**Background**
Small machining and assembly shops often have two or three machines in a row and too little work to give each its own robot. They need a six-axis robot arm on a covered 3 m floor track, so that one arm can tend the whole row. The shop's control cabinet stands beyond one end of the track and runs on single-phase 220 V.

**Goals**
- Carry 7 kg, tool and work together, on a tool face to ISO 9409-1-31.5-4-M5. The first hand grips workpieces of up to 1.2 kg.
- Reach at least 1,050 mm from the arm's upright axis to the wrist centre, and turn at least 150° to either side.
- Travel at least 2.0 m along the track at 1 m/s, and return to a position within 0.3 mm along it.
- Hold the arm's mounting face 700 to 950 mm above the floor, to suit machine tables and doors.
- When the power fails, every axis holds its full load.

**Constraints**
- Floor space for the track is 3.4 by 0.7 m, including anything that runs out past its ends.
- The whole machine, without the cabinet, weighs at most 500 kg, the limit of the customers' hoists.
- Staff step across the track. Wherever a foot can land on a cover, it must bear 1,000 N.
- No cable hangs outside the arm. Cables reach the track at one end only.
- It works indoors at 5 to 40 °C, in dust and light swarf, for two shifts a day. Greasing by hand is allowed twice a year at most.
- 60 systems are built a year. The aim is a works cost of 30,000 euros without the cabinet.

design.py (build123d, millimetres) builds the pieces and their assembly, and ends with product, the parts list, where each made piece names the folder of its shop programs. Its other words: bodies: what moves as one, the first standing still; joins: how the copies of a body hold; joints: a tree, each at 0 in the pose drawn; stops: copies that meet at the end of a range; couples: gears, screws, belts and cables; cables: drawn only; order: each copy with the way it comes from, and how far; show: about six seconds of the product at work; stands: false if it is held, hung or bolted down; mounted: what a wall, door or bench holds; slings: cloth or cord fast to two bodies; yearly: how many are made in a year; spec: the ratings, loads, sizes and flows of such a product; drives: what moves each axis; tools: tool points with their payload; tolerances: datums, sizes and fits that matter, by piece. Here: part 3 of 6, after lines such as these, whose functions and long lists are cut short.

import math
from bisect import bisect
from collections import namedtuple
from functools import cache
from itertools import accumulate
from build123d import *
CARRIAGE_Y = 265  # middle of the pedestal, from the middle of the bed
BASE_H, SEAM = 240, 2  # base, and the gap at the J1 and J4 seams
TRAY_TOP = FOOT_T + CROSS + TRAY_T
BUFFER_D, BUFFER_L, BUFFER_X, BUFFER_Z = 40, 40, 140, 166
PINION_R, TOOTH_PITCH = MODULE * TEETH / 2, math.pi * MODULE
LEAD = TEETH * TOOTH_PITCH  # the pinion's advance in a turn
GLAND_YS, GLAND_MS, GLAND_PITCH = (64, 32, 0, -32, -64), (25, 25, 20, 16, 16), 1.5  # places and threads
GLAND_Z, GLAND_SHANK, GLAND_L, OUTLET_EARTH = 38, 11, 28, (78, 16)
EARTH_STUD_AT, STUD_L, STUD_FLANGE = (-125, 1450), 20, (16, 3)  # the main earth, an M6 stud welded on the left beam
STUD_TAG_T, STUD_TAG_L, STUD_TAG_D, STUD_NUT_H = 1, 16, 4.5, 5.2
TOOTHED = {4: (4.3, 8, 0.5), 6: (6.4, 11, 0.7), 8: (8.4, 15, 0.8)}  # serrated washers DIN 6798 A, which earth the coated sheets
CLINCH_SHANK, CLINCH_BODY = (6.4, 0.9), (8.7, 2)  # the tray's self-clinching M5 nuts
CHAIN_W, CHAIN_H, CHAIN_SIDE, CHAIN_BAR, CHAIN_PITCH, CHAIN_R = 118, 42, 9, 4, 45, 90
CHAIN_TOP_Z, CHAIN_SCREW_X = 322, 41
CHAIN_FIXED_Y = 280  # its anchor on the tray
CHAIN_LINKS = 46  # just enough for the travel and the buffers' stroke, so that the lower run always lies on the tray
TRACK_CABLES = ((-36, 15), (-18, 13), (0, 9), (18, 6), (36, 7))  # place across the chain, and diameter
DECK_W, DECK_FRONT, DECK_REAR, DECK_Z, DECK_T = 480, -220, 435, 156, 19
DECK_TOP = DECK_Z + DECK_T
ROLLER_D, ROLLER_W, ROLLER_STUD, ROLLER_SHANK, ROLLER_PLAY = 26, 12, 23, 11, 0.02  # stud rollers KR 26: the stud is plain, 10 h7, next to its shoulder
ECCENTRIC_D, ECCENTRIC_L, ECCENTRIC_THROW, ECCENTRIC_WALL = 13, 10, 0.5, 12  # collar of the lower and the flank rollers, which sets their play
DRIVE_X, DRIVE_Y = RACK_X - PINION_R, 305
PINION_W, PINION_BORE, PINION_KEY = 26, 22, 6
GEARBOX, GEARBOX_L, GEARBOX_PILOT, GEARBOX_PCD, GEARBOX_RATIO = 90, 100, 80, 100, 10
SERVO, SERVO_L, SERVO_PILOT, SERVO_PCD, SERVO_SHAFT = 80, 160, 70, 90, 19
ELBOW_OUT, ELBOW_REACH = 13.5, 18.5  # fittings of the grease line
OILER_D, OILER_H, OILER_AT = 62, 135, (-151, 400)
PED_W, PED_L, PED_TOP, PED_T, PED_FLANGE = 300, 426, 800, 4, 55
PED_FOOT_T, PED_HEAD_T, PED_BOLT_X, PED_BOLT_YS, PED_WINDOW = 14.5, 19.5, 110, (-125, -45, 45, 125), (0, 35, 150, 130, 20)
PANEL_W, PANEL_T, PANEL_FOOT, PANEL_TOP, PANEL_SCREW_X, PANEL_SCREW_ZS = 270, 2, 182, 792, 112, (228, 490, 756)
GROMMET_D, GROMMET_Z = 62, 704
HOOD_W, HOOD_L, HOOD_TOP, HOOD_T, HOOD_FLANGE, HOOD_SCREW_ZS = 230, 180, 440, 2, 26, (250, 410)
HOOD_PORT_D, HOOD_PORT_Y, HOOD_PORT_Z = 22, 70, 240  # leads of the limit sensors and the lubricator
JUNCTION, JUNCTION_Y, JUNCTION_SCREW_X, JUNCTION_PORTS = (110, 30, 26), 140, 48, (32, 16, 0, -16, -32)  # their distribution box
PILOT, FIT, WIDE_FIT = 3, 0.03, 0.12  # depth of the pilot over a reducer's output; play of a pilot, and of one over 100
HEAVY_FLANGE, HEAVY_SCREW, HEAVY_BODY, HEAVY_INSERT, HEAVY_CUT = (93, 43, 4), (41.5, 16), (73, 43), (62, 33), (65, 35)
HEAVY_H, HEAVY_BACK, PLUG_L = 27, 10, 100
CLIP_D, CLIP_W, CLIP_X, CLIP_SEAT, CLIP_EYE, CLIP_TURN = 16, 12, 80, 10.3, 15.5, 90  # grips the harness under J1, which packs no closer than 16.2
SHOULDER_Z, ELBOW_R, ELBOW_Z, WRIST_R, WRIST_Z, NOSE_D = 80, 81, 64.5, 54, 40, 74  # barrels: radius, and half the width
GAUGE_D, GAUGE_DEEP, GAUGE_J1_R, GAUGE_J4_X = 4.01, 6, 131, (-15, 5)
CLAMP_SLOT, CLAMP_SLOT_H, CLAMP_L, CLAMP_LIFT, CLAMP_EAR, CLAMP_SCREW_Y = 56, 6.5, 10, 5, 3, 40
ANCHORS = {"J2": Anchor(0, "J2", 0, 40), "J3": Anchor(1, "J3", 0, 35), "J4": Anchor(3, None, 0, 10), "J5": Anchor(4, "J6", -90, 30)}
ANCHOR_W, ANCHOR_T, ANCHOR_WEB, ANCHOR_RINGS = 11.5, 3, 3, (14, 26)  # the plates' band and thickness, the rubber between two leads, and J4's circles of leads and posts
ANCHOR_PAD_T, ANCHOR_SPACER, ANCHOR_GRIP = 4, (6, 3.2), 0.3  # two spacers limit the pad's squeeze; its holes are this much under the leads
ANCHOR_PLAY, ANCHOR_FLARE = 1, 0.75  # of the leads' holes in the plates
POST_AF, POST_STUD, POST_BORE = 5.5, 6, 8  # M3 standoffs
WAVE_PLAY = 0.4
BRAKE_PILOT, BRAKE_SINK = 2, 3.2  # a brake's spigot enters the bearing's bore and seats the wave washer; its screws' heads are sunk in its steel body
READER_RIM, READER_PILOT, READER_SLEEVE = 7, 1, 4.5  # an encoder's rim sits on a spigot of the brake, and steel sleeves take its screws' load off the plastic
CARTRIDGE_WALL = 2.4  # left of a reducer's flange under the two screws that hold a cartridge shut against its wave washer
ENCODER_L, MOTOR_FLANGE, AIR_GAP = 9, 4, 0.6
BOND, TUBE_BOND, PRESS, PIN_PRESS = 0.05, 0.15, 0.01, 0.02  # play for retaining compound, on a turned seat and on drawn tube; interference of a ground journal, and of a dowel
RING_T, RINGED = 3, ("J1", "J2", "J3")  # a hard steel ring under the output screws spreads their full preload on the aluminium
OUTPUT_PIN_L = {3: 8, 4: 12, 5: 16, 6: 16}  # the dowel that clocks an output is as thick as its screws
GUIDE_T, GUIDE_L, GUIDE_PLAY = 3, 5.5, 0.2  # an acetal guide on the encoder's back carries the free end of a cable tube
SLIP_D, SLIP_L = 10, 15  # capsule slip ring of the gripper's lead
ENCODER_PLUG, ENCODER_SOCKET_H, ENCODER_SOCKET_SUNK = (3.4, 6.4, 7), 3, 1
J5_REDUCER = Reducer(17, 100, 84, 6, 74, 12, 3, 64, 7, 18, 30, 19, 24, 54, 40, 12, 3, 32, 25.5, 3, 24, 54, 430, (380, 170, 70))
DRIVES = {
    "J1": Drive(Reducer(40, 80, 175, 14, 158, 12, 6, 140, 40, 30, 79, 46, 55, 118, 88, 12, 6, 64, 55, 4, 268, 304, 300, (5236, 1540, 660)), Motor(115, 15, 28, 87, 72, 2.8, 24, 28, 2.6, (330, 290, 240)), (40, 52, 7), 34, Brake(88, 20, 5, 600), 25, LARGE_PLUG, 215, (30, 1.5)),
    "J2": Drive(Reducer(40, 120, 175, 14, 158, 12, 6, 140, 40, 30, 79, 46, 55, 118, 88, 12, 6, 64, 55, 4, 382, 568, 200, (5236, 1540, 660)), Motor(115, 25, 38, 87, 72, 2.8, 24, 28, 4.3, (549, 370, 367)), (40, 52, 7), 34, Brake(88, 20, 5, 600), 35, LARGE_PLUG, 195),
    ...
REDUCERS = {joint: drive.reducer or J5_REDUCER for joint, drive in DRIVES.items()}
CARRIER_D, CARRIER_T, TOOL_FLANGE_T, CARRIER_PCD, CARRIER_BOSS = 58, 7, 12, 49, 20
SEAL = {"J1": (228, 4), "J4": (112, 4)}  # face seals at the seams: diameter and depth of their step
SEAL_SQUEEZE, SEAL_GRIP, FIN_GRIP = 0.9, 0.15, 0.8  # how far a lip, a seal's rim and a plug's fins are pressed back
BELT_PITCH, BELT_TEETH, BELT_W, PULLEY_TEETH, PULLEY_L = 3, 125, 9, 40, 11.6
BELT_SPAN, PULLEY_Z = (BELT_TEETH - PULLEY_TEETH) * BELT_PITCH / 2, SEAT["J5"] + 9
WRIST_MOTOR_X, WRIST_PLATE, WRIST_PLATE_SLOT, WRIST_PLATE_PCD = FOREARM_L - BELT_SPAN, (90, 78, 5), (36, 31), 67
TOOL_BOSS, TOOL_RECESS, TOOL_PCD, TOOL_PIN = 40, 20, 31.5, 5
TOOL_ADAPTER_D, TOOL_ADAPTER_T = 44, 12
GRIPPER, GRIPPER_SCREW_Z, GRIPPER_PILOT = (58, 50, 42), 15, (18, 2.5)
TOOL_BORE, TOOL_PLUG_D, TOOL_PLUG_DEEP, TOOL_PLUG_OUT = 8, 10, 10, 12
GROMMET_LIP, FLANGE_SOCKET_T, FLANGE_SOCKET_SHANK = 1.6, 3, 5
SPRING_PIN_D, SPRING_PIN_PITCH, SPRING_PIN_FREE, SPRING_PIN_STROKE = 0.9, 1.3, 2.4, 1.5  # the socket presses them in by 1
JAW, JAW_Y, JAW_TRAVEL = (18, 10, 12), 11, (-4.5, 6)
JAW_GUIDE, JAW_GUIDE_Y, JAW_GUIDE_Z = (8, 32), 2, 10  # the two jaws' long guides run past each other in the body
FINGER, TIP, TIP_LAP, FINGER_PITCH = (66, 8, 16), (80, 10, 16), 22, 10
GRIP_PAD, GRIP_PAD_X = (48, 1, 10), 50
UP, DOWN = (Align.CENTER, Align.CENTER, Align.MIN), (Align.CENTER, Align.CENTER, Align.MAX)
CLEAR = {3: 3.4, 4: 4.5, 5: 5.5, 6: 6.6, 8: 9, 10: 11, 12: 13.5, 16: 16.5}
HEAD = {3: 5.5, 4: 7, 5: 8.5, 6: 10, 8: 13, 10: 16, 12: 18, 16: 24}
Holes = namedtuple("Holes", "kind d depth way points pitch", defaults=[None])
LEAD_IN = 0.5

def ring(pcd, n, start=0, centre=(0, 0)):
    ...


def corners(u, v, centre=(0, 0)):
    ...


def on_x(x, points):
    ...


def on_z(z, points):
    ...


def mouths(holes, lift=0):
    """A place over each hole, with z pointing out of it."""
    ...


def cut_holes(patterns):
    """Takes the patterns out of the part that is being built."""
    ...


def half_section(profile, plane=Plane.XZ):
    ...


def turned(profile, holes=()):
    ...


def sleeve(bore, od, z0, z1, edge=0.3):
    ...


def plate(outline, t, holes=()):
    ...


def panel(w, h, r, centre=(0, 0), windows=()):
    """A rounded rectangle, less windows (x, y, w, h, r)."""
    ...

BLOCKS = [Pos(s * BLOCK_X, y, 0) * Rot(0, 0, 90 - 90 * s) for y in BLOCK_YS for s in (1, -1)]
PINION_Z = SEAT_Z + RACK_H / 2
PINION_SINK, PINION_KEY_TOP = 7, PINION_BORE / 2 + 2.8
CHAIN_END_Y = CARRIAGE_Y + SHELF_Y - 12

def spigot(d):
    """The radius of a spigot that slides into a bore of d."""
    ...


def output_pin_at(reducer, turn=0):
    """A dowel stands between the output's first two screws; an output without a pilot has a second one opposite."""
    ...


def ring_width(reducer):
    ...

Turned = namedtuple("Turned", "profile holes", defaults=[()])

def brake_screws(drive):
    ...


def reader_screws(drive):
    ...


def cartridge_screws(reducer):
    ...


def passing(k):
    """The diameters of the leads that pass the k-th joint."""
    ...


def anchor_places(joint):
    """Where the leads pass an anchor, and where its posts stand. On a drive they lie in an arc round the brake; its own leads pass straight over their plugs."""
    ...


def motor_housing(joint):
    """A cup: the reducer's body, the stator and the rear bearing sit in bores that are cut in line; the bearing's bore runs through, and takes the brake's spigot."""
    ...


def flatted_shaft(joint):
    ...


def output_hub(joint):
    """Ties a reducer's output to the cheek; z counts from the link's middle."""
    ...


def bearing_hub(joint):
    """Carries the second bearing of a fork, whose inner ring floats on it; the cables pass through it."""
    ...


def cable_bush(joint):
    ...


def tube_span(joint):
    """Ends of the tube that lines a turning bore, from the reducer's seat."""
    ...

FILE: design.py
def cable_tube(joint):
    (od, wall), (z0, z1) = DRIVES[joint].tube, tube_span(joint)
    return Turned([(od / 2 - wall, z0), (od / 2, z0), (od / 2, z1), (od / 2 - wall, z1)])


def tube_guide(joint):
    """z = 0 is the encoder's back. Its flared lip covers the tube's edge; at J6 it holds the slip ring instead."""
    d = DRIVES[joint]
    (od, wall), r = d.tube, d.brake.od / 2
    bore, hub = (od + GUIDE_PLAY) / 2, od / 2 + 3
    mouth, end, flare = (SLIP_D / 2 - 0.04, -GUIDE_L - 8, LEAD_IN) if joint == "J6" else (od / 2 - wall, -GUIDE_L - 3.5, 2)
    profile = [(bore, 0, LEAD_IN), (r, 0, 0.3), (r, -GUIDE_T, 0.3), (hub, -GUIDE_T), (hub, end, 0.5), (mouth, end, flare), (mouth, -GUIDE_L), (bore, -GUIDE_L)]
    socket = d.encoder_socket.position
    return Turned(profile, [Holes("drill", READER_SLEEVE + 0.1, GUIDE_T, "+Z", on_z(0, reader_screws(d))), Holes("drill", 10, GUIDE_T, "+Z", [(socket.X, socket.Y, 0)])])


def pressure_ring(joint):
    reducer = REDUCERS[joint]
    with BuildSketch() as outline:
        Circle((reducer.opcd + ring_width(reducer)) / 2)
        Circle((reducer.opcd - ring_width(reducer)) / 2, mode=Mode.SUBTRACT)
    return plate(outline.sketch, RING_T, [Holes("drill", CLEAR[reducer.om], RING_T, "+Z", on_z(RING_T, ring(reducer.opcd, reducer.on)))])


def housing_top(reducer):
    return reducer.outz - max(reducer.pilot + 0.5, 1)


def wrist_cap():
    reducer = REDUCERS["J6"]
    top = housing_top(reducer)
    screws, gauge = on_z(top, ring(reducer.pcd, reducer.n)), on_z(top, ring(reducer.pcd, 1, 180 / reducer.n))
    holes = [Holes("drill", CLEAR[3], top - reducer.ft, "+Z", screws), Holes("sink", 6, 3.2, "+Z", screws), Holes("ream", GAUGE_D, top - reducer.ft, "+Z", gauge)]
    return Turned(sleeve(reducer.body + 0.2, NOSE_D, reducer.ft, top, 0.5), holes)


def flange_carrier():
    """z = 0 is the J6 output. Its boss centres the tool flange, and a dowel clocks it."""
    reducer, t = REDUCERS["J6"], CARRIER_T
    tube, screws = (DRIVES["J6"].tube[0] + TUBE_BOND) / 2, on_z(t, ring(reducer.opcd, reducer.on))
    relief, boss = reducer.shaft / 2 + 1, spigot(CARRIER_BOSS)
    profile = [(tube, 1.5), (relief, 1.5), (relief, 0), (CARRIER_D / 2, 0, 0.3), (CARRIER_D / 2, t, 0.3), (boss, t), (boss, t + PILOT, LEAD_IN), (tube, t + PILOT)]
    return Turned(profile, [
        Holes("drill", CLEAR[3], t, "+Z", screws),
        Holes("sink", 6, 3.2, "+Z", screws),
        Holes("thread", 3, t, "+Z", on_z(t, ring(CARRIER_PCD, 4, 22.5))),
        Holes("ream", reducer.om + FIT, t, "+Z", on_z(t, output_pin_at(reducer))),
        Holes("ream", 3 - PIN_PRESS, t, "+Z", on_z(t, ring(CARRIER_PCD, 1, -22.5))),
    ])


TOOL_WEB = TOOL_FLANGE_T - 6 - PILOT - 0.2


def tool_flange():
    """z = 0 is the face that the tool meets."""
    t, boss, recess, screws = TOOL_FLANGE_T, TOOL_BOSS / 2 - 0.01, TOOL_RECESS / 2, on_z(-4, ring(CARRIER_PCD, 4, 45))
    back = [(TOOL_BORE / 2, -6 - TOOL_WEB), (CARRIER_BOSS / 2, -6 - TOOL_WEB), (CARRIER_BOSS / 2, -t, LEAD_IN), (CARRIER_D / 2, -t, 0.3)]
    return Turned([*back, (CARRIER_D / 2, -4, 0.5), (boss, -4), (boss, 0, 0.5), (recess, 0, 0.5), (recess, -6), (TOOL_BORE / 2, -6)], [
        Holes("drill", CLEAR[3], t - 4, "+Z", screws),
        Holes("sink", 6, 3.2, "+Z", screws),
        Holes("thread", 5, t, "+Z", on_z(0, ring(TOOL_PCD, 4, 45))),
        Holes("ream", TOOL_PIN + 0.01, t, "+Z", [(0, TOOL_PCD / 2, 0)]),  # 5 H7
        Holes("ream", 3 + FIT, t - 4, "+Z", [(CARRIER_PCD / 2, 0, -4)]),
    ])


def tool_adapter():
    t, screws = TOOL_ADAPTER_T, on_z(TOOL_ADAPTER_T, ring(TOOL_PCD, 4, 45))
    bore, foot, boss, top = TOOL_PLUG_D / 2 + 0.5, spigot(TOOL_RECESS), spigot(GRIPPER_PILOT[0]), t + GRIPPER_PILOT[1]
    profile = [(bore, -4), (foot, -4, 0.5), (foot, 0), (TOOL_ADAPTER_D / 2, 0, 0.5), (TOOL_ADAPTER_D / 2, t, 0.5), (boss, t), (boss, top, LEAD_IN), (bore, top)]
    return Turned(profile, [
        Holes("drill", CLEAR[5], t, "+Z", screws),
        Holes("sink", 9.5, 7, "+Z", screws),
        Holes("thread", 4, t, "+Z", on_z(t, [(-GRIPPER_SCREW_Z, 0), (GRIPPER_SCREW_Z, 0)])),
        *[Holes("ream", d - PIN_PRESS, t, "+Z", [(0, s * TOOL_PCD / 2, t)]) for d, s in ((TOOL_PIN, 1), (3, -1))],
    ])


def make_j1_motor_housing():
    return turned(*motor_housing("J1"))


def make_j1_rotor_shaft():
    return flatted_shaft("J1")


def make_j2_motor_housing():
    return turned(*motor_housing("J2"))


def make_j2_rotor_shaft():
    return flatted_shaft("J2")


def make_j3_motor_housing():
    return turned(*motor_housing("J3"))


def make_j3_rotor_shaft():
    return flatted_shaft("J3")


def make_j4_motor_housing():
    return turned(*motor_housing("J4"))


def make_j4_rotor_shaft():
    return flatted_shaft("J4")


def make_j5_motor_housing():
    return turned(*motor_housing("J5"))


def make_j5_rotor_shaft():
    return flatted_shaft("J5")


def make_j6_motor_housing():
    return turned(*motor_housing("J6"))


def make_j6_rotor_shaft():
    return flatted_shaft("J6")


def make_j2_output_hub():
    return turned(*output_hub("J2"))


def make_j3_output_hub():
    return turned(*output_hub("J3"))


def make_j2_bearing_hub():
    return turned(*bearing_hub("J2"))


def make_j3_bearing_hub():
    return turned(*bearing_hub("J3"))


def make_j5_bearing_hub():
    return turned(*bearing_hub("J5"))


def make_j1_cable_bush():
    return turned(*cable_bush("J1"))


def make_j4_cable_bush():
    return turned(*cable_bush("J4"))


def make_j1_cable_tube():
    return turned(*cable_tube("J1"))


def make_j4_cable_tube():
    return turned(*cable_tube("J4"))


def make_j6_cable_tube():
    return turned(*cable_tube("J6"))


def make_j1_tube_guide():
    return turned(*tube_guide("J1"))


def make_j4_tube_guide():
    return turned(*tube_guide("J4"))


def make_j6_tube_guide():
    return turned(*tube_guide("J6"))


def make_large_pressure_ring():
    return pressure_ring("J2")


def make_small_pressure_ring():
    return pressure_ring("J3")


def make_wrist_cap():
    return turned(*wrist_cap())


def make_flange_carrier():
    return turned(*flange_carrier())


def make_tool_flange():
    return turned(*tool_flange())


def make_tool_adapter():
    return turned(*tool_adapter())


WRIST_PLATE_SPIGOT = DRIVES["J5"].motor.od

WRIST_PLATE_HOLES = [
    Holes("drill", 6, WRIST_PLATE[2], "-Z", on_z(0, corners(*WRIST_PLATE_SLOT))),  # wide, so that the belt can be tightened
    Holes("drill", CLEAR[3], WRIST_PLATE[2], "-Z", on_z(0, ring(WRIST_PLATE_PCD, 4, 45))),
    Holes("drill", DRIVES["J5"].bearing[1] - 3, WRIST_PLATE[2] + 3, "-Z", [(0, 0, -3)]),
    Holes("seat", DRIVES["J5"].bearing[1] + BOND, DRIVES["J5"].bearing[2], "-Z", [(0, 0, -3)]),
]


def make_wrist_motor_plate():
    with BuildPart() as shield:
        extrude(panel(*WRIST_PLATE[:2], 6), WRIST_PLATE[2])
        Cylinder(WRIST_PLATE_SPIGOT / 2, 3, align=DOWN)
        cut_holes(WRIST_PLATE_HOLES)
    return shield.part


# ================================================================ anchors of the harness, all of them
def anchor_outline(joint):
    anchor, (leads, posts) = ANCHORS[joint], anchor_places(joint)
    with BuildSketch() as outline:
        if anchor.drive:
            r = DRIVES[anchor.drive].plug_r
            turns = [math.degrees(math.atan2(y, x)) for x, y in leads + posts]
            SlotArc(CenterArc((0, 0), r, min(turns), max(turns) - min(turns), mode=Mode.PRIVATE), ANCHOR_W)
            if anchor.drive == joint:  # a lobe for the encoder's lead
                lead = Vector(leads[1])
                SlotCenterPoint((lead + lead.normalized() * r) / 2, lead, ANCHOR_W - 2)
        else:
            Circle((ANCHOR_RINGS[0] + ANCHOR_W) / 2)
            SlotCenterToCenter(ANCHOR_RINGS[1], ANCHOR_W)
    return outline.sketch


def lead_holes(joint, over, t, way, z):
    """over."""
    return [Holes("drill", d + over, t, way, on_z(z, [at])) for d, at in zip(passing(ANCHORS[joint].passed), anchor_places(joint)[0])]


def flared_holes(joint):
    """A plate's holes stand clear of the leads and are flared at both ends, so that only the pad's rubber touches a lead."""
    return [holes for way, z in (("+Z", ANCHOR_T), ("-Z", 0)) for holes in lead_holes(joint, ANCHOR_PLAY, ANCHOR_T, way, z)]


def anchor_plate(joint):
    with BuildPart() as piece:
        extrude(anchor_outline(joint), ANCHOR_T)
        cut_holes([Holes("drill", CLEAR[3], ANCHOR_T, "+Z", on_z(ANCHOR_T, anchor_places(joint)[1]))])
        for holes in flared_holes(joint):
            with Locations(*mouths(holes)):
                CounterSinkHole(holes.d / 2, holes.d / 2 + ANCHOR_FLARE, ANCHOR_T / 2, 90)
    return piece.part


def anchor_pad(joint):
    """Drawn at its free thickness."""
    t = ANCHOR_PAD_T
    return plate(anchor_outline(joint), t, [*lead_holes(joint, -ANCHOR_GRIP, t, "+Z", t), Holes("drill", ANCHOR_SPACER[0] + 0.2, t, "+Z", on_z(t, anchor_places(joint)[1]))])


def make_j2_anchor_plate():
    return anchor_plate("J2")


def make_j2_anchor_pad():
    return anchor_pad("J2")


def make_j3_anchor_plate():
    return anchor_plate("J3")


def make_j3_anchor_pad():
    return anchor_pad("J3")


def make_j4_anchor_plate():
    return anchor_plate("J4")


def make_j4_anchor_pad():
    return anchor_pad("J4")


def make_j5_anchor_plate():
    return anchor_plate("J5")


def make_j5_anchor_pad():
    return anchor_pad("J5")


# ================================================================ fingers; x along the tool, z across the jaws
FINGER_HOLES = [Holes("drill", CLEAR[3], FINGER[1], "+Z", [(x + k * FINGER_PITCH, 0, FINGER[1]) for x in (4, FINGER[0] - TIP_LAP + 6) for k in (0, 1)])]
TIP_HOLES = [Holes("thread", 3, TIP[1], "+Z", [(6 + k * FINGER_PITCH, 0, TIP[1]) for k in (0, 1)])]


def make_finger():
    return plate(panel(FINGER[0], FINGER[2], 2, (FINGER[0] / 2, 0)), FINGER[1], FINGER_HOLES)


def tip_outline():
    with BuildSketch() as outline:
        length, _, w = TIP
        Polygon((0, -w / 2), (length / 2, -w / 2), (length, -w / 3), (length, w / 3), (length / 2, w / 2), (0, w / 2), align=None)
        fillet(outline.vertices().group_by(Axis.X)[-1], 3)
    return outline.sketch


def make_finger_tip():
    return plate(tip_outline(), TIP[1], TIP_HOLES)


def make_grip_pad():
    return plate(panel(GRIP_PAD[0], GRIP_PAD[2], 2), GRIP_PAD[1])


# ================================================================ bought parts
def socket(af, z, depth):
    with BuildSketch(Plane.XY.offset(z - depth)) as sketch:
        RegularPolygon(af / 2, 6, major_radius=False)
    return sketch.sketch


@cache
def screw(standard, m, length):
    """Cap screw ISO 4762, button head ISO 7380 or set screw ISO 4026."""
    shank = [(0, -length), (m / 2, -length, 0.1 * m), (m / 2, 0)]
    head, top, af = {
        "ISO4762": ([(HEAD.get(m, 0) / 2, 0), (HEAD.get(m, 0) / 2, m, 0.1 * m)], m, {3: 2.5, 4: 3, 5: 4, 6: 5, 8: 6, 10: 8, 12: 10, 16: 14}.get(m)),
        "ISO7380": ([(0.95 * m, 0), (0.95 * m, 0.1 * m), (0.72 * m, 0.38 * m), (0.4 * m, 0.55 * m)], 0.55 * m, {3: 2, 4: 2.5, 5: 3, 8: 5}.get(m)),
        "ISO4026": ([], 0, m / 2),
    }[standard]
    with BuildPart() as piece:
        revolve(half_section([*shank, *head, (0, top)]), Axis.Z)
        extrude(socket(af, top, 0.4 * m), 0.4 * m, mode=Mode.SUBTRACT)
    return piece.part


@cache
def nut(m, af, h):
    return plate(socket(af, 0, 0), h, [Holes("thread", m, h, "+Z", [(0, 0, h)])])


@cache
def dowel(d, length):
    return turned([(0, 0), (d / 2, 0, 0.5), (d / 2, length, 0.5), (0, length)])


def diamond_pin(d, length, head):
    """A dowel beside another, or beside a pilot: its head is relieved, and bears only along x, across the line of the two."""
    with BuildPart() as pin:
        add(dowel(d, length))
        with BuildSketch(Plane.XY.offset(length - head)):
            Circle(d)
            Polygon((0.6 * d, 0), (0, 0.42 * d), (-0.6 * d, 0), (0, -0.42 * d), align=None, mode=Mode.SUBTRACT)
        extrude(amount=head, mode=Mode.SUBTRACT)
    return pin.part


@cache
def washer(bore, od, t):
    return turned(sleeve(bore, od, 0, t, 0.1))


@cache
def toothed_washer(m):
    """Drawn pressed flat."""
    bore, od, t = TOOTHED[m]
    with BuildSketch() as outline:
        Circle(od / 2)
        Circle(bore / 2, mode=Mode.SUBTRACT)
        with PolarLocations(od / 2, 12):
            Rectangle((od - bore) / 2, t, mode=Mode.SUBTRACT)
    return plate(outline.sketch, t)


def make_clinch_nut():
    (shank, deep), (body, high) = CLINCH_SHANK, CLINCH_BODY
    return turned([(2.5, -deep), (shank / 2, -deep), (shank / 2, 0), (body / 2, 0), (body / 2, high), (2.5, high)])


def make_earth_stud():
    flange, t = STUD_FLANGE
    return turned([(0, 0), (flange / 2, 0), (flange / 2, t), (3, t), (3, STUD_L, 0.6), (0, STUD_L)])


def make_stud_tag():
    """The lead goes in from +x."""
    with BuildPart() as tag:
        with BuildSketch():
            Circle(5.5)
            Rectangle(STUD_TAG_L, STUD_TAG_D - 1, align=(Align.MIN, Align.CENTER))
            Circle(3.2, mode=Mode.SUBTRACT)
        extrude(amount=STUD_TAG_T)
        with Locations((STUD_TAG_L, 0, STUD_TAG_D / 2 + 0.2)):
            Cylinder(STUD_TAG_D / 2, 7, rotation=(0, 90, 0), align=DOWN)
    return tag.part


def post_bore(length):
    return Holes("thread", 3, min(POST_BORE, length - 1), "+Z", [(0, 0, length)])


@cache
def standoff(length):
    with BuildPart() as post:
        extrude(socket(POST_AF, 0, 0), length)
        revolve(half_section([(0, -POST_STUD), (1.5, -POST_STUD, 0.3), (1.5, 0), (0, 0)]), Axis.Z)
        cut_holes([post_bore(length)])
    return post.part


def wave_washer(joint):
    """Three waves, drawn at their working height."""
    d = DRIVES[joint]
    rise = (d.wave.high - d.wave.t) / 2
    rims = [Edge.make_spline([(x, y, rise * (1 + math.cos(3 * math.atan2(y, x)))) for x, y in ring(size, 36)], periodic=True) for size in (d.wave.bore, d.bearing[1] - WAVE_PLAY)]
    with BuildPart() as spring:
        extrude(Face.make_surface_from_curves(*rims), d.wave.t, dir=(0, 0, 1))
    return spring.part


@cache
def bearing_ring(bearing, outer):
    """The balls are drawn with the outer ring, as a ridge that runs in the inner ring's groove"""
    bore, od, width = bearing
    land, groove = bore / 2 + 0.16 * (od - bore) + 0.1 * outer, 0.08 * (od - bore)
    rim, mid = (od if outer else bore) / 2, width / 2
    return turned([(rim, 0, 0.3), (land, 0, 0.3), (land, mid - groove), (land - groove / 2, mid), (land, mid + groove), (land, width, 0.3), (rim, width, 0.3)])


def reducer_flange_holes(r):
    return Holes("drill", r.m + 0.5, r.ft, "+Z", on_z(r.ft, ring(r.pcd, r.n)))


def cartridge_holes(r):
    points = on_z(r.ft, cartridge_screws(r))
    return [Holes("drill", CLEAR[3], r.ft, "+Z", points), Holes("sink", 6, r.ft - CARTRIDGE_WALL, "+Z", points)]


def reducer_output_holes(r):
    return Holes("thread", r.om, 2 * r.om if r.pilot else 6, "+Z", on_z(r.outz, ring(r.opcd, r.on)))


def reducer_pin_hole(r):
    return Holes("ream", r.om - PIN_PRESS, OUTPUT_PIN_L[r.om] / 2 + 1, "+Z", on_z(r.outz, output_pin_at(r)))


def reducer_input_holes(r):
    return Holes("thread", r.im, 4.5, "-Z", on_z(r.outz + 1 - r.length, ring(r.ipcd, 6)))


def reducer_housing(joint):
    r = REDUCERS[joint]
    body, well, bore = r.body / 2, r.outd / 2 + 0.45, r.shaft / 2 + 0.45
    profile = [(bore, -r.depth), (body, -r.depth, 0.8), (body, 0), (r.od / 2, 0), (r.od / 2, r.ft), (body, r.ft), (body, housing_top(r), 0.8), (well, housing_top(r)), (well, 2), (bore, 2)]
    return turned(profile, [reducer_flange_holes(r), *cartridge_holes(r) * bool(DRIVES[joint].reducer)])


def reducer_output(joint):
    r = REDUCERS[joint]
    return turned(sleeve(r.shaft + 0.9, r.outd, 2.3, r.outz, 0.5), [reducer_output_holes(r), reducer_pin_hole(r)])


def reducer_input(joint):
    r = REDUCERS[joint]
    low, top = r.outz + 1 - r.length, r.outz + 1
    profile = [(r.bore / 2, low), (r.ind / 2, low, 0.3), (r.ind / 2, -r.depth - 0.4), (r.shaft / 2, -r.depth - 0.4), (r.shaft / 2, top, 0.5), (r.bore / 2, top)]
    return turned(profile, [reducer_input_holes(r)])


def slot_bars(motor):
    """Where the winding runs through the stack."""
    inner, outer = motor.gap_d / 2 + 1.3, motor.od / 2 - motor.rim
    with BuildSketch() as bars:
        with PolarLocations((inner + outer) / 2, motor.slots):
            Rectangle(outer - inner - 1.6, 1.6 * math.pi * inner * 0.6 / motor.slots)
    return bars.sketch, inner, outer


def stator_stack(joint):
    motor = DRIVES[joint].motor
    with BuildPart() as stack:
        revolve(half_section(sleeve(motor.gap_d, motor.od, 0, motor.stack)), Axis.Z)
        extrude(slot_bars(motor)[0], motor.stack, mode=Mode.SUBTRACT)
    return stack.part


def stator_winding(joint):
    motor = DRIVES[joint].motor
    (bars, inner, outer), over = slot_bars(motor), (motor.length - motor.stack) / 2
    with BuildPart() as winding:
        extrude(bars, motor.stack)
        for z in (-over, motor.stack):
            revolve(half_section(sleeve(2 * inner, 2 * outer, z, z + over, 0.4)), Axis.Z)
    return winding.part


def rotor_ring(joint):
    motor = DRIVES[joint].motor
    outer = motor.gap_d / 2 - AIR_GAP
    with BuildPart() as rotor:
        revolve(half_section(sleeve(motor.bore, 2 * outer, -2, motor.stack + 2)), Axis.Z)
        with Locations((0, 0, motor.stack / 2)), PolarLocations(outer, motor.poles):
            Box((outer - motor.bore / 2) * 1.1, 0.5, motor.stack + 4, mode=Mode.SUBTRACT)
    return rotor.part


def brake_holes(drive):
    """In a brake's back: the holes and counterbores of its own screws, and the threads of the encoder's."""
    length = drive.brake.length
    own = on_z(-length, brake_screws(drive))
    return [Holes("drill", CLEAR[3], length, "-Z", own), Holes("sink", 6, BRAKE_SINK, "-Z", own), Holes("thread", 3, 8, "-Z", on_z(-length, reader_screws(drive)))]


def brake_body(joint):
    """Magnet, armature and end plate round the friction disc, with a spigot at each end; z = 0 is the motor housing's back."""
    d = DRIVES[joint]
    r, bore, disc, length = d.brake.od / 2, d.bearing[0] / 2 + 3, d.brake.od / 2 - 6, d.brake.length
    pilot, rim = d.bearing[1] / 2, spigot(d.brake.od - 2 * READER_RIM)
    front = [(bore, BRAKE_PILOT), (pilot, BRAKE_PILOT, 0.2), (pilot, 0), (r, 0, 0.4)]
    back = [(r, -length, 0.2), (rim, -length), (rim, -length - READER_PILOT, 0.3), (bore, -length - READER_PILOT)]
    return turned([*front, *back, (bore, -4.7), (disc, -4.7), (disc, -2.3), (bore, -2.3)], brake_holes(d))


def flatted_bore(drive):
    with BuildSketch() as bore:
        Circle((drive.bearing[0] + PRESS + FIT) / 2)
        Rectangle(2 * drive.bearing[0], drive.flats + FIT, mode=Mode.INTERSECT)
    return bore.sketch


def flatted_hub(drive, profile, holes=()):
    with BuildPart() as hub:
        revolve(half_section(profile), Axis.Z)
        extrude(flatted_bore(drive), drive.brake.length, both=True, mode=Mode.SUBTRACT)
        cut_holes(holes)
    return hub.part


def brake_disc(joint):
    """Its hub lies between the shoulder of the shaft's flats and the encoder's ring."""
    d = DRIVES[joint]
    hub, disc = d.bearing[0] / 2 + 2.5, d.brake.od / 2 - 6.5
    return flatted_hub(d, [(0, -0.5), (hub, -0.5), (hub, -2.5), (disc, -2.5), (disc, -4.5), (hub, -4.5), (hub, -10), (0, -10)])


def encoder_set_hole(drive):
    hub = drive.bearing[0] / 2 + 2.5
    return Holes("thread", 3, hub - drive.flats / 2, "-Y", [(0, -hub, -2.5)])


def encoder_plug_outline():
    """One corner is cut off as a key."""
    with BuildSketch(Plane.XY.offset(ENCODER_SOCKET_SUNK)) as outline:
        Rectangle(*ENCODER_PLUG[:2])
        chamfer(outline.vertices().group_by(Axis.X)[-1].sort_by(Axis.Y)[-1], 1)
    return outline.sketch


def encoder_head(joint):
    d = DRIVES[joint]
    r, bore = d.brake.od / 2, d.bearing[0] / 2 + 0.5
    back = Pos(0, 0, -ENCODER_L) * d.encoder_socket
    with BuildPart() as head:
        revolve(half_section([(r - READER_RIM, 0), (r, 0), (r, -ENCODER_L, 0.4), (bore, -ENCODER_L), (bore, 1.6 - ENCODER_L), (r - READER_RIM, 1.6 - ENCODER_L)]), Axis.Z)
        extrude(back * panel(ENCODER_PLUG[0] + 1.6, ENCODER_PLUG[1] + 1.6, 0.8), -ENCODER_SOCKET_H)
        extrude(back * encoder_plug_outline(), -ENCODER_SOCKET_H - ENCODER_SOCKET_SUNK, mode=Mode.SUBTRACT)
        cut_holes([Holes("drill", READER_SLEEVE, ENCODER_L, "+Z", on_z(0, reader_screws(d))), Holes("drill", CLEAR[3], READER_RIM + 1, "-Y", [(0, -r, encoder_set_hole(d).points[0][2])])])
    return head.part


def reader_sleeve_l(drive):
    return ENCODER_L + GUIDE_T * bool(drive.tube)


def make_encoder_plug():
    return plate(encoder_plug_outline(), -ENCODER_PLUG[2] - ENCODER_SOCKET_SUNK)


def encoder_ring(joint):
    d = DRIVES[joint]
    hub, r, top = d.bearing[0] / 2 + 2.5, d.brake.od / 2 - READER_RIM - 0.5, d.brake.length - 10
    return flatted_hub(d, [(0, top), (hub, top), (hub, -4.5), (r, -4.5), (r, -7), (0, -7)], [encoder_set_hole(d)])


def motor_plug_outline(plug):
    """One corner is cut off as a key."""
    with BuildSketch(Plane.XY.offset(-plug.socket)) as outline:
        Rectangle(plug.w - 2, plug.w - 2)
        chamfer(outline.vertices().group_by(Axis.X)[-1].sort_by(Axis.Y)[-1], 1.5)
    return outline.sketch


def motor_socket(plug):
    """z = 0 is the motor housing's back; its shank is potted into the lead hole."""
    with BuildPart() as shell:
        extrude(panel(plug.w, plug.w, 1), -plug.socket)
        with Locations(((plug.w - plug.shank) / 2, 0, 0)):
            Cylinder(plug.shank / 2 - BOND, 6, align=UP)
        extrude(motor_plug_outline(plug), plug.socket - 3, mode=Mode.SUBTRACT)
    return shell.part


def motor_plug(plug):
    with BuildPart() as shell:
        extrude(Plane.XY.offset(-plug.length) * panel(plug.w, plug.w, 1), plug.length - plug.socket)
        extrude(motor_plug_outline(plug), plug.socket - 3)
    return shell.part


SLIP_ROTOR_D = DRIVES["J6"].tube[0] - 2 * DRIVES["J6"].tube[1] - TUBE_BOND


def make_slip_ring_case():
    r, bore = SLIP_D / 2, SLIP_ROTOR_D / 2 + 0.05
    return turned([(0, -SLIP_L), (r, -SLIP_L, 0.5), (r, 0, 0.3), (bore, 0), (bore, 2 - SLIP_L), (0, 2 - SLIP_L)])


def make_slip_ring_rotor():
    return turned([(0, 2.1 - SLIP_L), (SLIP_ROTOR_D / 2, 2.1 - SLIP_L), (SLIP_ROTOR_D / 2, GUIDE_L, 0.5), (0, GUIDE_L)])


def face_seal(joint):
    od, depth = SEAL[joint]
    r, tip = od / 2, SEAM + SEAL_SQUEEZE
    return turned([(r - 6, -depth), (r + SEAL_GRIP, -depth, 0.3), (r + SEAL_GRIP, -1), (r - 3, -1), (r - 0.5, tip), (r - 2.5, tip), (r - 6, -1.5)])


def hole_plug(d, wall):
    """Its two fins take up the scatter of a cored hole."""
    r, core = d / 2, d / 2 - 1.2
    fins = [corner for z in (1 - wall, -3) for corner in ((core, z - 1), (r + FIN_GRIP, z), (r + FIN_GRIP, z + 0.4), (core, z + 0.8))]
    return turned([(0, 0), (core - 1.5, 0), (core - 1.5, -wall), *fins, (core, 0.3), (r + 2, 0.3), (r + 2, 1.8, 0.6), (0, 1.8)])


CLAMP_HOLES = [Holes("drill", CLEAR[3], CLAMP_EAR, "+Z", [(0, s * CLAMP_SCREW_Y, CLAMP_EAR) for s in (-1, 1)])]


def make_harness_clamp():
    """The leads run along x, side by side under its lid."""
    with BuildPart() as clamp:
        Box(CLAMP_L, 2 * CLAMP_SCREW_Y + 8, CLAMP_EAR, align=UP)
        Box(CLAMP_L, CLAMP_SLOT + 4, CLAMP_LIFT + CLAMP_SLOT_H / 2 + 1.2, align=UP)
        with Locations((0, 0, CLAMP_LIFT)):
            Box(CLAMP_L, CLAMP_SLOT, CLAMP_SLOT_H, mode=Mode.SUBTRACT)
        cut_holes(CLAMP_HOLES)
    return clamp.part


CLIP_TAB = 1.6
CLIP_HOLES = [Holes("drill", 5.3, CLIP_TAB, "+Y", [(-CLIP_EYE, CLIP_TAB - CLIP_SEAT, 0)])]


def make_harness_clip():
    """The bundle runs along z."""
    with BuildPart() as clip:
        Cylinder(CLIP_SEAT, CLIP_W)
        with Locations((0, -CLIP_SEAT, 0)):
            Box(CLIP_EYE + 6, CLIP_TAB, CLIP_W, align=(Align.MAX, Align.MIN, Align.CENTER))
        Cylinder(CLIP_D / 2, CLIP_W, mode=Mode.SUBTRACT)
        cut_holes(CLIP_HOLES)
    return clip.part


PULLEY_R, BELT_LAND, BELT_TOOTH = PULLEY_TEETH * BELT_PITCH / (2 * math.pi), 0.38, 1.15
PULLEY_WEB = 5


PULLEY_SET_HOLE = Holes("thread", 3, PULLEY_R - DRIVES["J5"].flats / 2, "+Y", [(0, PULLEY_R, PULLEY_L / 2)])


def pulley(on_reducer):
    """HTD 3M pulley. The motor's has two flanges and a bore with two flats; the reducer's has no outer flange, so that the belt slides on."""
    r, reducer = PULLEY_R - BELT_LAND, J5_REDUCER
    rim = [(r, PULLEY_L)] if on_reducer else [(r, PULLEY_L - 1), (r + 2, PULLEY_L - 1), (r + 2, PULLEY_L)]
    with BuildPart() as wheel:
        revolve(half_section([(0, 0), (r + 2, 0), (r + 2, 1), (r, 1), *rim, (0, PULLEY_L)]), Axis.Z)
        with Locations((0, 0, 1)), PolarLocations(r - 0.3, PULLEY_TEETH, 0 if on_reducer else 180 / PULLEY_TEETH):
            Cylinder(1, rim[0][1] - 1, align=UP, mode=Mode.SUBTRACT)
        if on_reducer:
            cut_holes([
                Holes("pocket", reducer.ind + FIT, 2, "-Z", [(0, 0, 0)]),
                Holes("pocket", reducer.ind, PULLEY_L - 2 - PULLEY_WEB, "+Z", [(0, 0, PULLEY_L)]),
                Holes("drill", reducer.bore, PULLEY_L, "-Z", [(0, 0, 0)]),
                Holes("drill", CLEAR[3], PULLEY_L, "-Z", on_z(0, ring(reducer.ipcd, 6))),
            ])
        else:
            extrude(flatted_bore(DRIVES["J5"]), PULLEY_L, mode=Mode.SUBTRACT)
            cut_holes([PULLEY_SET_HOLE])
    return wheel.part


def make_belt():
    """From the reducer's pulley at the origin back along -x; a tooth lies on the x axis."""
    land, half = PULLEY_R - BELT_LAND, PULLEY_TEETH // 2
    with BuildPart() as belt:
        with BuildSketch():
            with Locations((-BELT_SPAN / 2, 0)):
                SlotCenterToCenter(BELT_SPAN, 2 * PULLEY_R + 1.6)
                SlotCenterToCenter(BELT_SPAN, 2 * land, mode=Mode.SUBTRACT)
            wrapped = ring(2 * land - 0.6, PULLEY_TEETH, -90)[: half + 1] + ring(2 * land - 0.6, PULLEY_TEETH, 90 + 180 / PULLEY_TEETH, (-BELT_SPAN, 0))[:half]
            runs = [(-BELT_PITCH * k, s * (land - 0.3)) for k in range(1, int(BELT_SPAN / BELT_PITCH) + 1) for s in (-1, 1)]
            with Locations(*wrapped, *runs):
                Circle(BELT_TOOTH - 0.3)
        extrude(amount=BELT_W)
    return belt.part


def make_roller_stud():
    """Each end has a socket for a key."""
    r, top = ROLLER_D / 2, ROLLER_W + 2
    with BuildPart() as stud:
        revolve(half_section([(0, -ROLLER_STUD), (5, -ROLLER_STUD, 0.6), (5, 0), (r - 3, 0), (r - 3, 0.9), (6.5, 0.9), (6.5, top - 0.9), (r - 3, top - 0.9), (r - 3, top), (0, top)]), Axis.Z)
        for z in (top, 4 - ROLLER_STUD):
            extrude(socket(5, z, 4), 4, mode=Mode.SUBTRACT)
    return stud.part


def make_eccentric_stud():
    with BuildPart() as stud:
        add(make_roller_stud())
        with Locations((ECCENTRIC_THROW, 0, 0)):
            Cylinder(ECCENTRIC_D / 2, ECCENTRIC_L, align=DOWN)
    return stud.part


def make_roller_ring():
    return turned(sleeve(13.04, ROLLER_D, 1, ROLLER_W + 1, 0.4))


GEARBOX_HOLES = [Holes("thread", 6, 12, "-Z", on_z(0, ring(GEARBOX_PCD, 4, 45))), Holes("thread", 5, 12, "+Z", on_z(GEARBOX_L, ring(SERVO_PCD, 4, 45)))]
SHAFT_END = PINION_Z - PINION_W / 2 + PINION_SINK + 0.5 - DECK_Z
KEY_L = 16
COLLAR_D, COLLAR_Z, COLLAR_SCREW_X = 46, 86, 14  # the gearbox's slit hub, which grips the motor's shaft
COLLAR_HOLES = [Holes("thread", 5, 20, "-Y", [(COLLAR_SCREW_X, -21, COLLAR_Z)]), Holes("drill", CLEAR[5], 20, "+Y", [(COLLAR_SCREW_X, 21, COLLAR_Z)]), Holes("sink", 9, 14, "+Y", [(COLLAR_SCREW_X, 21, COLLAR_Z)])]


def make_gearbox_case():
    with BuildPart() as case:
        extrude(panel(GEARBOX, GEARBOX, 6), 14)
        Cylinder(GEARBOX / 2 - 2, GEARBOX_L, align=UP)
        extrude(Plane.XY.offset(GEARBOX_L - 30) * panel(GEARBOX - 6, GEARBOX - 6, 6), 30)
        Cylinder(GEARBOX_PILOT / 2, 4, align=DOWN)
        cut_holes([*GEARBOX_HOLES, Holes("pocket", SERVO_PILOT + FIT, 4, "+Z", [(0, 0, GEARBOX_L)]), Holes("drill", 30.06, GEARBOX_L + 4, "+Z", [(0, 0, GEARBOX_L)])])
        cut_holes([Holes("pocket", COLLAR_D + 8, 24, "+Z", [(0, 0, GEARBOX_L)]), Holes("drill", 12, GEARBOX / 2, "+Y", [(COLLAR_SCREW_X, GEARBOX / 2, COLLAR_Z)])])
    return case.part


def make_gearbox_output():
    shoulder = PINION_Z + PINION_W / 2 - DECK_Z
    with BuildPart() as shaft:
        revolve(half_section([(0, SHAFT_END), (PINION_BORE / 2, SHAFT_END, 0.5), (PINION_BORE / 2, shoulder), (15, shoulder), (15, 55), (5.2, 55), (5.2, 44.7), (0, 44.7)]), Axis.Z)
        with Locations((PINION_KEY_TOP - 0.2 - PINION_KEY, 0, SHAFT_END + 1)):
            Box(PINION_KEY, PINION_KEY, KEY_L, align=(Align.MIN, Align.CENTER, Align.MIN), mode=Mode.SUBTRACT)
        cut_holes([Holes("thread", 8, 19, "-Z", [(0, 0, SHAFT_END)])])
    return shaft.part


def make_gearbox_input():
    low, high, bore = COLLAR_Z - 8, COLLAR_Z + 8, SERVO_SHAFT / 2
    with BuildPart() as hub:
        revolve(half_section([(0, 45), (5, 45), (5, 55.3), (15, 55.3), (15, low), (COLLAR_D / 2, low), (COLLAR_D / 2, high), (bore, high, 0.5), (bore, 63), (0, 63)]), Axis.Z)
        with Locations((0, 0, COLLAR_Z)):
            Box(COLLAR_D, 2, 46, align=(Align.MIN, Align.CENTER, Align.CENTER), mode=Mode.SUBTRACT)
        cut_holes(COLLAR_HOLES)
    return hub.part


def make_key():
    with BuildPart() as key:
        Box(PINION_KEY, PINION_KEY, KEY_L, align=(Align.MIN, Align.CENTER, Align.MIN))
    return key.part


SERVO_PLUGS = ((0, -SERVO / 2, 110), (0, -30, 146))  # power and encoder


def make_servo_case():
    with BuildPart() as case:
        extrude(panel(SERVO, SERVO, 5), 8)
        with BuildSketch(Plane.XY.offset(8)) as body:
            Rectangle(SERVO, SERVO)
            chamfer(body.vertices(), 24)
        extrude(amount=SERVO_L - 38)
        Cylinder(32, SERVO_L, align=UP)
        Cylinder(SERVO_PILOT / 2, 3, align=DOWN)
        with Locations(*SERVO_PLUGS):
            Box(22, 24, 18)
        cut_holes([Holes("drill", CLEAR[5], 8, "+Z", on_z(8, ring(SERVO_PCD, 4, 45))), Holes("drill", SERVO_SHAFT + 0.06, 120, "-Z", [(0, 0, -3)])])
    return case.part


def make_servo_shaft():
    return turned([(0, -35), (SERVO_SHAFT / 2, -35, 0.5), (SERVO_SHAFT / 2, 116), (0, 116)])


def make_buffer():
    return turned([(0, 0), (BUFFER_D / 2, 0), (BUFFER_D / 2, BUFFER_L, 3), (0, BUFFER_L)], [Holes("thread", 8, 10, "-Z", [(0, 0, 0)])])


def make_eye_bolt():
    with BuildPart() as eye:
        revolve(half_section([(0, -13), (3, -13, 0.6), (3, 0), (10, 0), (10, 3), (6, 6), (0, 6)]), Axis.Z)
        with Locations((0, 0, 18.5)):
            Torus(14, 4, rotation=(0, 90, 0))
    return eye.part


SENSOR_L = 70


def make_sensor():
    return turned([(0, 0), (6, 0, 0.5), (6, SENSOR_L - 8), (5, SENSOR_L - 8), (5, SENSOR_L, 1), (0, SENSOR_L)])


def make_lubricator():
    r = OILER_D / 2
    return turned([(0, -12), (6, -12, 0.6), (6, 0), (11, 0), (11, 10), (r, 30), (r, 80), (r - 2, 80), (r - 2, 84), (r, 84), (r, OILER_H, 5), (0, OILER_H)])


def make_grease_elbow():
    """The tube goes in from +x."""
    with BuildPart() as fitting:
        revolve(half_section([(0, -7), (6, -7, 0.6), (6, 0), (5.5, 0), (5.5, ELBOW_OUT + 5.5, 0.5), (0, ELBOW_OUT + 5.5)]), Axis.Z)
        extrude(socket(16, 0, 0), 5.5)
        with Locations((0, 0, ELBOW_OUT)):
            Cylinder(5, ELBOW_REACH, rotation=(0, 90, 0), align=UP)
    return fitting.part


def make_grommet():
    r, neck = GROMMET_D / 2, GROMMET_D / 2 - 4
    return turned([(0, 1), (neck - 2, 1), (neck - 2, -2.5), (neck + 1, -2.5, 0.8), (neck + 1, 0), (neck, 0), (neck, PANEL_T), (r, PANEL_T), (r, PANEL_T + 2.5, 1.5), (0, PANEL_T + 2.5)])


def make_hood_grommet():
    r = HOOD_PORT_D / 2
    return turned([(r - 3, 2, 0.8), (r + 3, 2, 1), (r + 3, 0), (r, 0), (r, -HOOD_T), (r + 1, -HOOD_T), (r + 1, -HOOD_T - 2, 0.8), (r - 3, -HOOD_T - 2, 0.8)])


def make_junction_box():
    with BuildPart() as box:
        extrude(panel(*JUNCTION[:2], 6), 10)
        extrude(panel(JUNCTION[0] - 28, JUNCTION[1], 3), JUNCTION[2] - 8)
        with Locations(*[(x, 0, 0) for x in JUNCTION_PORTS]):
            Cylinder(7, JUNCTION[2], align=UP)
        with Locations((-JUNCTION_SCREW_X, 0, 10), (JUNCTION_SCREW_X, 0, 10)):
            Hole(CLEAR[4] / 2, 10)
    return box.part


def gland(k):
    """Cable gland, with its seal closed on the k-th of the track's cables."""
    r, bore = GLAND_MS[k] / 2, TRACK_CABLES[k][1] / 2
    body, neck, inside = r + 2.5, r + 0.5, r - 3
    return turned([(inside, -GLAND_SHANK), (r, -GLAND_SHANK, 0.6), (r, 0), (body, 0), (body, 5), (neck, 5), (neck, 9), (body, 9), (body, GLAND_L, 4), (bore, GLAND_L), (bore, 12), (inside, 12)])


def gland_nut(k):
    return washer(GLAND_MS[k], GLAND_MS[k] + 5, 5)


HEAVY_HOLES = [Holes("drill", CLEAR[4], HEAVY_FLANGE[2], "+Z", on_z(HEAVY_FLANGE[2], corners(*HEAVY_SCREW)))]


def make_socket():
    """Bulkhead housing of size 10B with its insert and locking lever; z = 0 is the panel."""
    length, w = HEAVY_BODY
    with BuildPart() as housing:
        extrude(panel(*HEAVY_FLANGE[:2], 4), HEAVY_FLANGE[2])
        extrude(panel(length, w, 5), HEAVY_H)
        extrude(Plane.XY.offset(-HEAVY_BACK) * panel(*HEAVY_INSERT, 3), HEAVY_BACK + HEAVY_H + 10)
        with Locations(*[(0, s * (w / 2 + 1.5), HEAVY_H) for s in (-1, 1)]):
            Box(16, 2, 30)
        with Locations((0, 0, HEAVY_H - 9)):
            Cylinder(4, w + 2, rotation=(90, 0, 0))
        cut_holes(HEAVY_HOLES)
    return housing.part


def make_plug():
    """Its hood, with a gland on top."""
    with BuildPart() as hood:
        extrude(Plane.XY.offset(HEAVY_H) * panel(*HEAVY_BODY, 5), PLUG_L - HEAVY_H - GLAND_L)
        with Locations((0, 0, PLUG_L)):
            Cylinder(15, GLAND_L, align=DOWN)
        extrude(Plane.XY.offset(HEAVY_H) * panel(*HEAVY_INSERT, 3), 10, mode=Mode.SUBTRACT)
    return hood.part


def make_flange_grommet():
    """Grips the socket's shank; z = 0 is the floor of the flange's recess, and the tool's spigot keeps it in."""
    r, bore = TOOL_BORE / 2 + 0.3, FLANGE_SOCKET_SHANK / 2
    return turned([(bore, -TOOL_WEB), (r, -TOOL_WEB, 0.5), (r, 0), (7, 0), (7, GROMMET_LIP, 0.3), (bore, GROMMET_LIP)])


def make_flange_socket():
    """Four contact rings lie flush in its face; z = 0 is the floor of the flange's recess."""
    r, shank, face = TOOL_PLUG_D / 2, FLANGE_SOCKET_SHANK / 2, GROMMET_LIP + FLANGE_SOCKET_T
    return turned([(0, -TOOL_WEB), (shank, -TOOL_WEB, 0.4), (shank, GROMMET_LIP), (r, GROMMET_LIP), (r, face, 0.4), (0, face)])


def make_gripper_plug():
    """z = 0 is the gripper's back; its pins are drawn pressed in."""
    r = TOOL_PLUG_D / 2
    with BuildPart() as plug:
        revolve(half_section([(0, -TOOL_PLUG_OUT), (r, -TOOL_PLUG_OUT, 0.5), (r, TOOL_PLUG_DEEP), (4, TOOL_PLUG_DEEP), (4, TOOL_PLUG_DEEP + 8, 0.5), (0, TOOL_PLUG_DEEP + 8)]), Axis.Z)
        with Locations(*[(k * SPRING_PIN_PITCH * (-1) ** k, 0, -TOOL_PLUG_OUT) for k in range(4)]):
            Cylinder(SPRING_PIN_D / 2, SPRING_PIN_FREE - 1, align=DOWN)
    return plug.part


def make_tool_socket():
    """M12 socket with its cap."""
    return turned([(0, -12), (6, -12, 0.5), (6, 0), (9, 0), (9, 4), (7, 4), (7, 5), (8.5, 5), (8.5, 16, 1.5), (0, 16)])


CHAIN_LOW = TRAY_TOP + CHAIN_H / 2

CHAIN_BEND_Y = (CHAIN_FIXED_Y + CHAIN_END_Y + math.pi * CHAIN_R - CHAIN_LINKS * CHAIN_PITCH) / 2


def chain_line(offset=0):
    """The chain's middle line (y, z), from its fixed end to the carriage; offset is outward."""
    level, centre = CARRIAGE_Y - PED_L / 2 - 40, CHAIN_LOW + CHAIN_R
    rise = math.atan2(CHAIN_TOP_Z - centre - CHAIN_R, level - CHAIN_BEND_Y)
    r = CHAIN_R + offset
    with BuildLine() as line:
        Line((CHAIN_FIXED_Y, centre - r), (CHAIN_BEND_Y, centre - r))
        loop = ThreePointArc((CHAIN_BEND_Y, centre - r), (CHAIN_BEND_Y - r, centre), (CHAIN_BEND_Y - r * math.sin(rise), centre + r * math.cos(rise)))
        Polyline(loop @ 1, (level, CHAIN_TOP_Z + offset), (CHAIN_END_Y, CHAIN_TOP_Z + offset))
    return line.wire()


def make_chain():
    """Energy chain: two side bands with a notch and a pivot at each link, cross bars inside and outside, and two end links, each with a strain relief."""
    middle, outer, inner = chain_line(), chain_line(CHAIN_H / 2), chain_line(-CHAIN_H / 2)
    links = round(middle.length / CHAIN_PITCH)

    def along(k):
        way = middle.tangent_at(k / links)
        return Location(middle.position_at(k / links), (0, 0, math.degrees(math.atan2(way.Y, way.X))))

    with BuildSketch() as band:
        with BuildLine():
            add([outer, inner])
            Line(outer @ 0, inner @ 0)
            Line(outer @ 1, inner @ 1)
        make_face()
        with Locations(*[along(k) for k in range(1, links)]):
            Polygon((0, -9), (3, -CHAIN_H / 2 - 2), (-3, -CHAIN_H / 2 - 2), align=None, mode=Mode.SUBTRACT)
            Circle(4, mode=Mode.SUBTRACT)
    with BuildSketch() as bars:
        with Locations(*[along(k + 0.5) for k in range(1, links - 1)]):
            with Locations((0, (CHAIN_H - CHAIN_BAR) / 2 - 2)):
                Rectangle(CHAIN_PITCH - 6, CHAIN_BAR)
            with Locations((0, (CHAIN_BAR - CHAIN_H) / 2 + 1)):
                Rectangle(16, CHAIN_BAR)
        with Locations((CHAIN_FIXED_Y - 16, TRAY_TOP + CHAIN_BAR / 2), (CHAIN_END_Y - 16, CHAIN_TOP_Z - (CHAIN_H - CHAIN_BAR) / 2)):
            Rectangle(32, CHAIN_BAR)
    with BuildPart() as chain:
        for x in (-CHAIN_W / 2, CHAIN_W / 2 - CHAIN_SIDE):
            extrude(Plane.YZ.offset(x) * band.sketch, CHAIN_SIDE, dir=(1, 0, 0))
        extrude(Plane.YZ * bars.sketch, CHAIN_W / 2 - CHAIN_SIDE, both=True)
        for y, z in ((CHAIN_FIXED_Y - 20, CHAIN_LOW), (CHAIN_END_Y - 20, CHAIN_TOP_Z)):
            with BuildSketch(Plane.XZ.offset(-y)):
                with Locations((0, z - 4)):
                    Rectangle(CHAIN_W - 2 * CHAIN_SIDE, CHAIN_H - 2 * CHAIN_BAR - 4)
                for x, d in TRACK_CABLES:
                    with Locations((x, z)):
                        Circle(d / 2, mode=Mode.SUBTRACT)
            extrude(amount=10)
        ends = ((CHAIN_FIXED_Y - 12, TRAY_TOP + CHAIN_BAR), (CHAIN_END_Y - 12, CHAIN_TOP_Z - CHAIN_H / 2 + CHAIN_BAR))
        cut_holes([Holes("drill", CLEAR[5], CHAIN_BAR, "+Z", [(s * CHAIN_SCREW_X, y, z) for y, z in ends for s in (-1, 1)])])
    return chain.part


JAW_FOOT, JAW_PINION_R = 8, 3
JAW_GUIDE_X = GRIPPER[0] - JAW_FOOT - 1 - JAW_GUIDE[0] / 2
JAW_HOLES = Holes("thread", 3, JAW[1], "+Y", [(GRIPPER[0] + 5 + k * FINGER_PITCH, JAW_Y + JAW[1] / 2, 0) for k in (0, 1)])
GRIPPER_SOCKET = Holes("thread", 8, 9, "-X", [(TOOL_PLUG_DEEP, 0, 0)], 1)


def make_gripper_body():
    """x along the tool; the jaws run along y in a T-slot."""
    length, w, depth = GRIPPER
    with BuildPart() as body:
        extrude(Plane.YZ * panel(w, depth, 5), length)
        with Locations((length, 0, 0)):
            Box(2 * JAW_FOOT + 0.1, w, JAW[2] + 0.06, mode=Mode.SUBTRACT)
        with Locations((length - JAW_FOOT + 1.5, 0, 0)):
            Box(5.06, w, JAW[2] + 6.06, mode=Mode.SUBTRACT)
        with Locations((JAW_GUIDE_X, 0, 0)):
            Box(JAW_GUIDE[0] + 0.06, w, 2 * JAW_GUIDE_Z + 0.06, mode=Mode.SUBTRACT)
        cut_holes([Holes("drill", 2 * JAW_PINION_R + 0.06, 30, "+X", [(length, 0, 0)])])
        screws = on_x(length, [(0, -GRIPPER_SCREW_Z), (0, GRIPPER_SCREW_Z)])
        cut_holes([Holes("drill", CLEAR[4], length, "+X", screws), Holes("sink", 7.6, 26, "+X", screws), Holes("drill", TOOL_PLUG_D + 0.5, TOOL_PLUG_DEEP, "-X", [(0, 0, 0)]), GRIPPER_SOCKET])
        cut_holes([Holes("seat", GRIPPER_PILOT[0], GRIPPER_PILOT[1] + 0.5, "-X", [(0, 0, 0)]), Holes("ream", 3 + FIT, 4, "-X", [(0, -TOOL_PCD / 2, 0)])])
    return body.part


def make_jaw():
    with BuildPart() as jaw:
        with Locations((GRIPPER[0] - JAW_FOOT, JAW_Y, 0)):
            Box(JAW[0] + JAW_FOOT + 1, JAW[1], JAW[2], align=(Align.MIN, Align.CENTER, Align.CENTER))
            Box(4, JAW[1], JAW[2] + 6, align=(Align.MIN, Align.CENTER, Align.CENTER))
        rack = JAW_PINION_R + 0.3
        with Locations((GRIPPER[0] - JAW_FOOT - 0.5, JAW_Y, rack)):
            Box(1, JAW[1], JAW[2] / 2 + 3 - rack, align=UP)
        with Locations((JAW_GUIDE_X, JAW_GUIDE_Y, rack)):  # its guide, which carries the rack
            Box(*JAW_GUIDE, JAW_GUIDE_Z - rack, align=UP)
        cut_holes([JAW_HOLES])
    return jaw.part


def make_jaw_pinion():
    return turned([(0, GRIPPER[0] - 29.9), (JAW_PINION_R, GRIPPER[0] - 29.9), (JAW_PINION_R, GRIPPER[0] - JAW_FOOT - 0.5), (0, GRIPPER[0] - JAW_FOOT - 0.5)])


# ================================================================ where things stand
TO_X, FLIP = Rot(0, 90, 0), Rot(180, 0, 0)  # z onto x; z reversed
CARRIAGE = Pos(0, CARRIAGE_Y, 0)
DECK, PED_FOOT, PED_HEAD, ADAPTER = (CARRIAGE * Pos(0, 0, z) for z in (DECK_Z, DECK_TOP, PED_TOP - PED_HEAD_T, PED_TOP))
DRIVE = DECK * Pos(DRIVE_X, DRIVE_Y, 0)
BLOCK_PLACES = [CARRIAGE * block for block in BLOCKS]
PINION = CARRIAGE * Pos(DRIVE_X, DRIVE_Y, PINION_Z) * Rot(0, 0, -360 * (CARRIAGE_Y + DRIVE_Y + TOOTH_PITCH / 2) / LEAD)
PINION_SHAFT = PINION * Pos(0, 0, DECK_Z - PINION_Z)
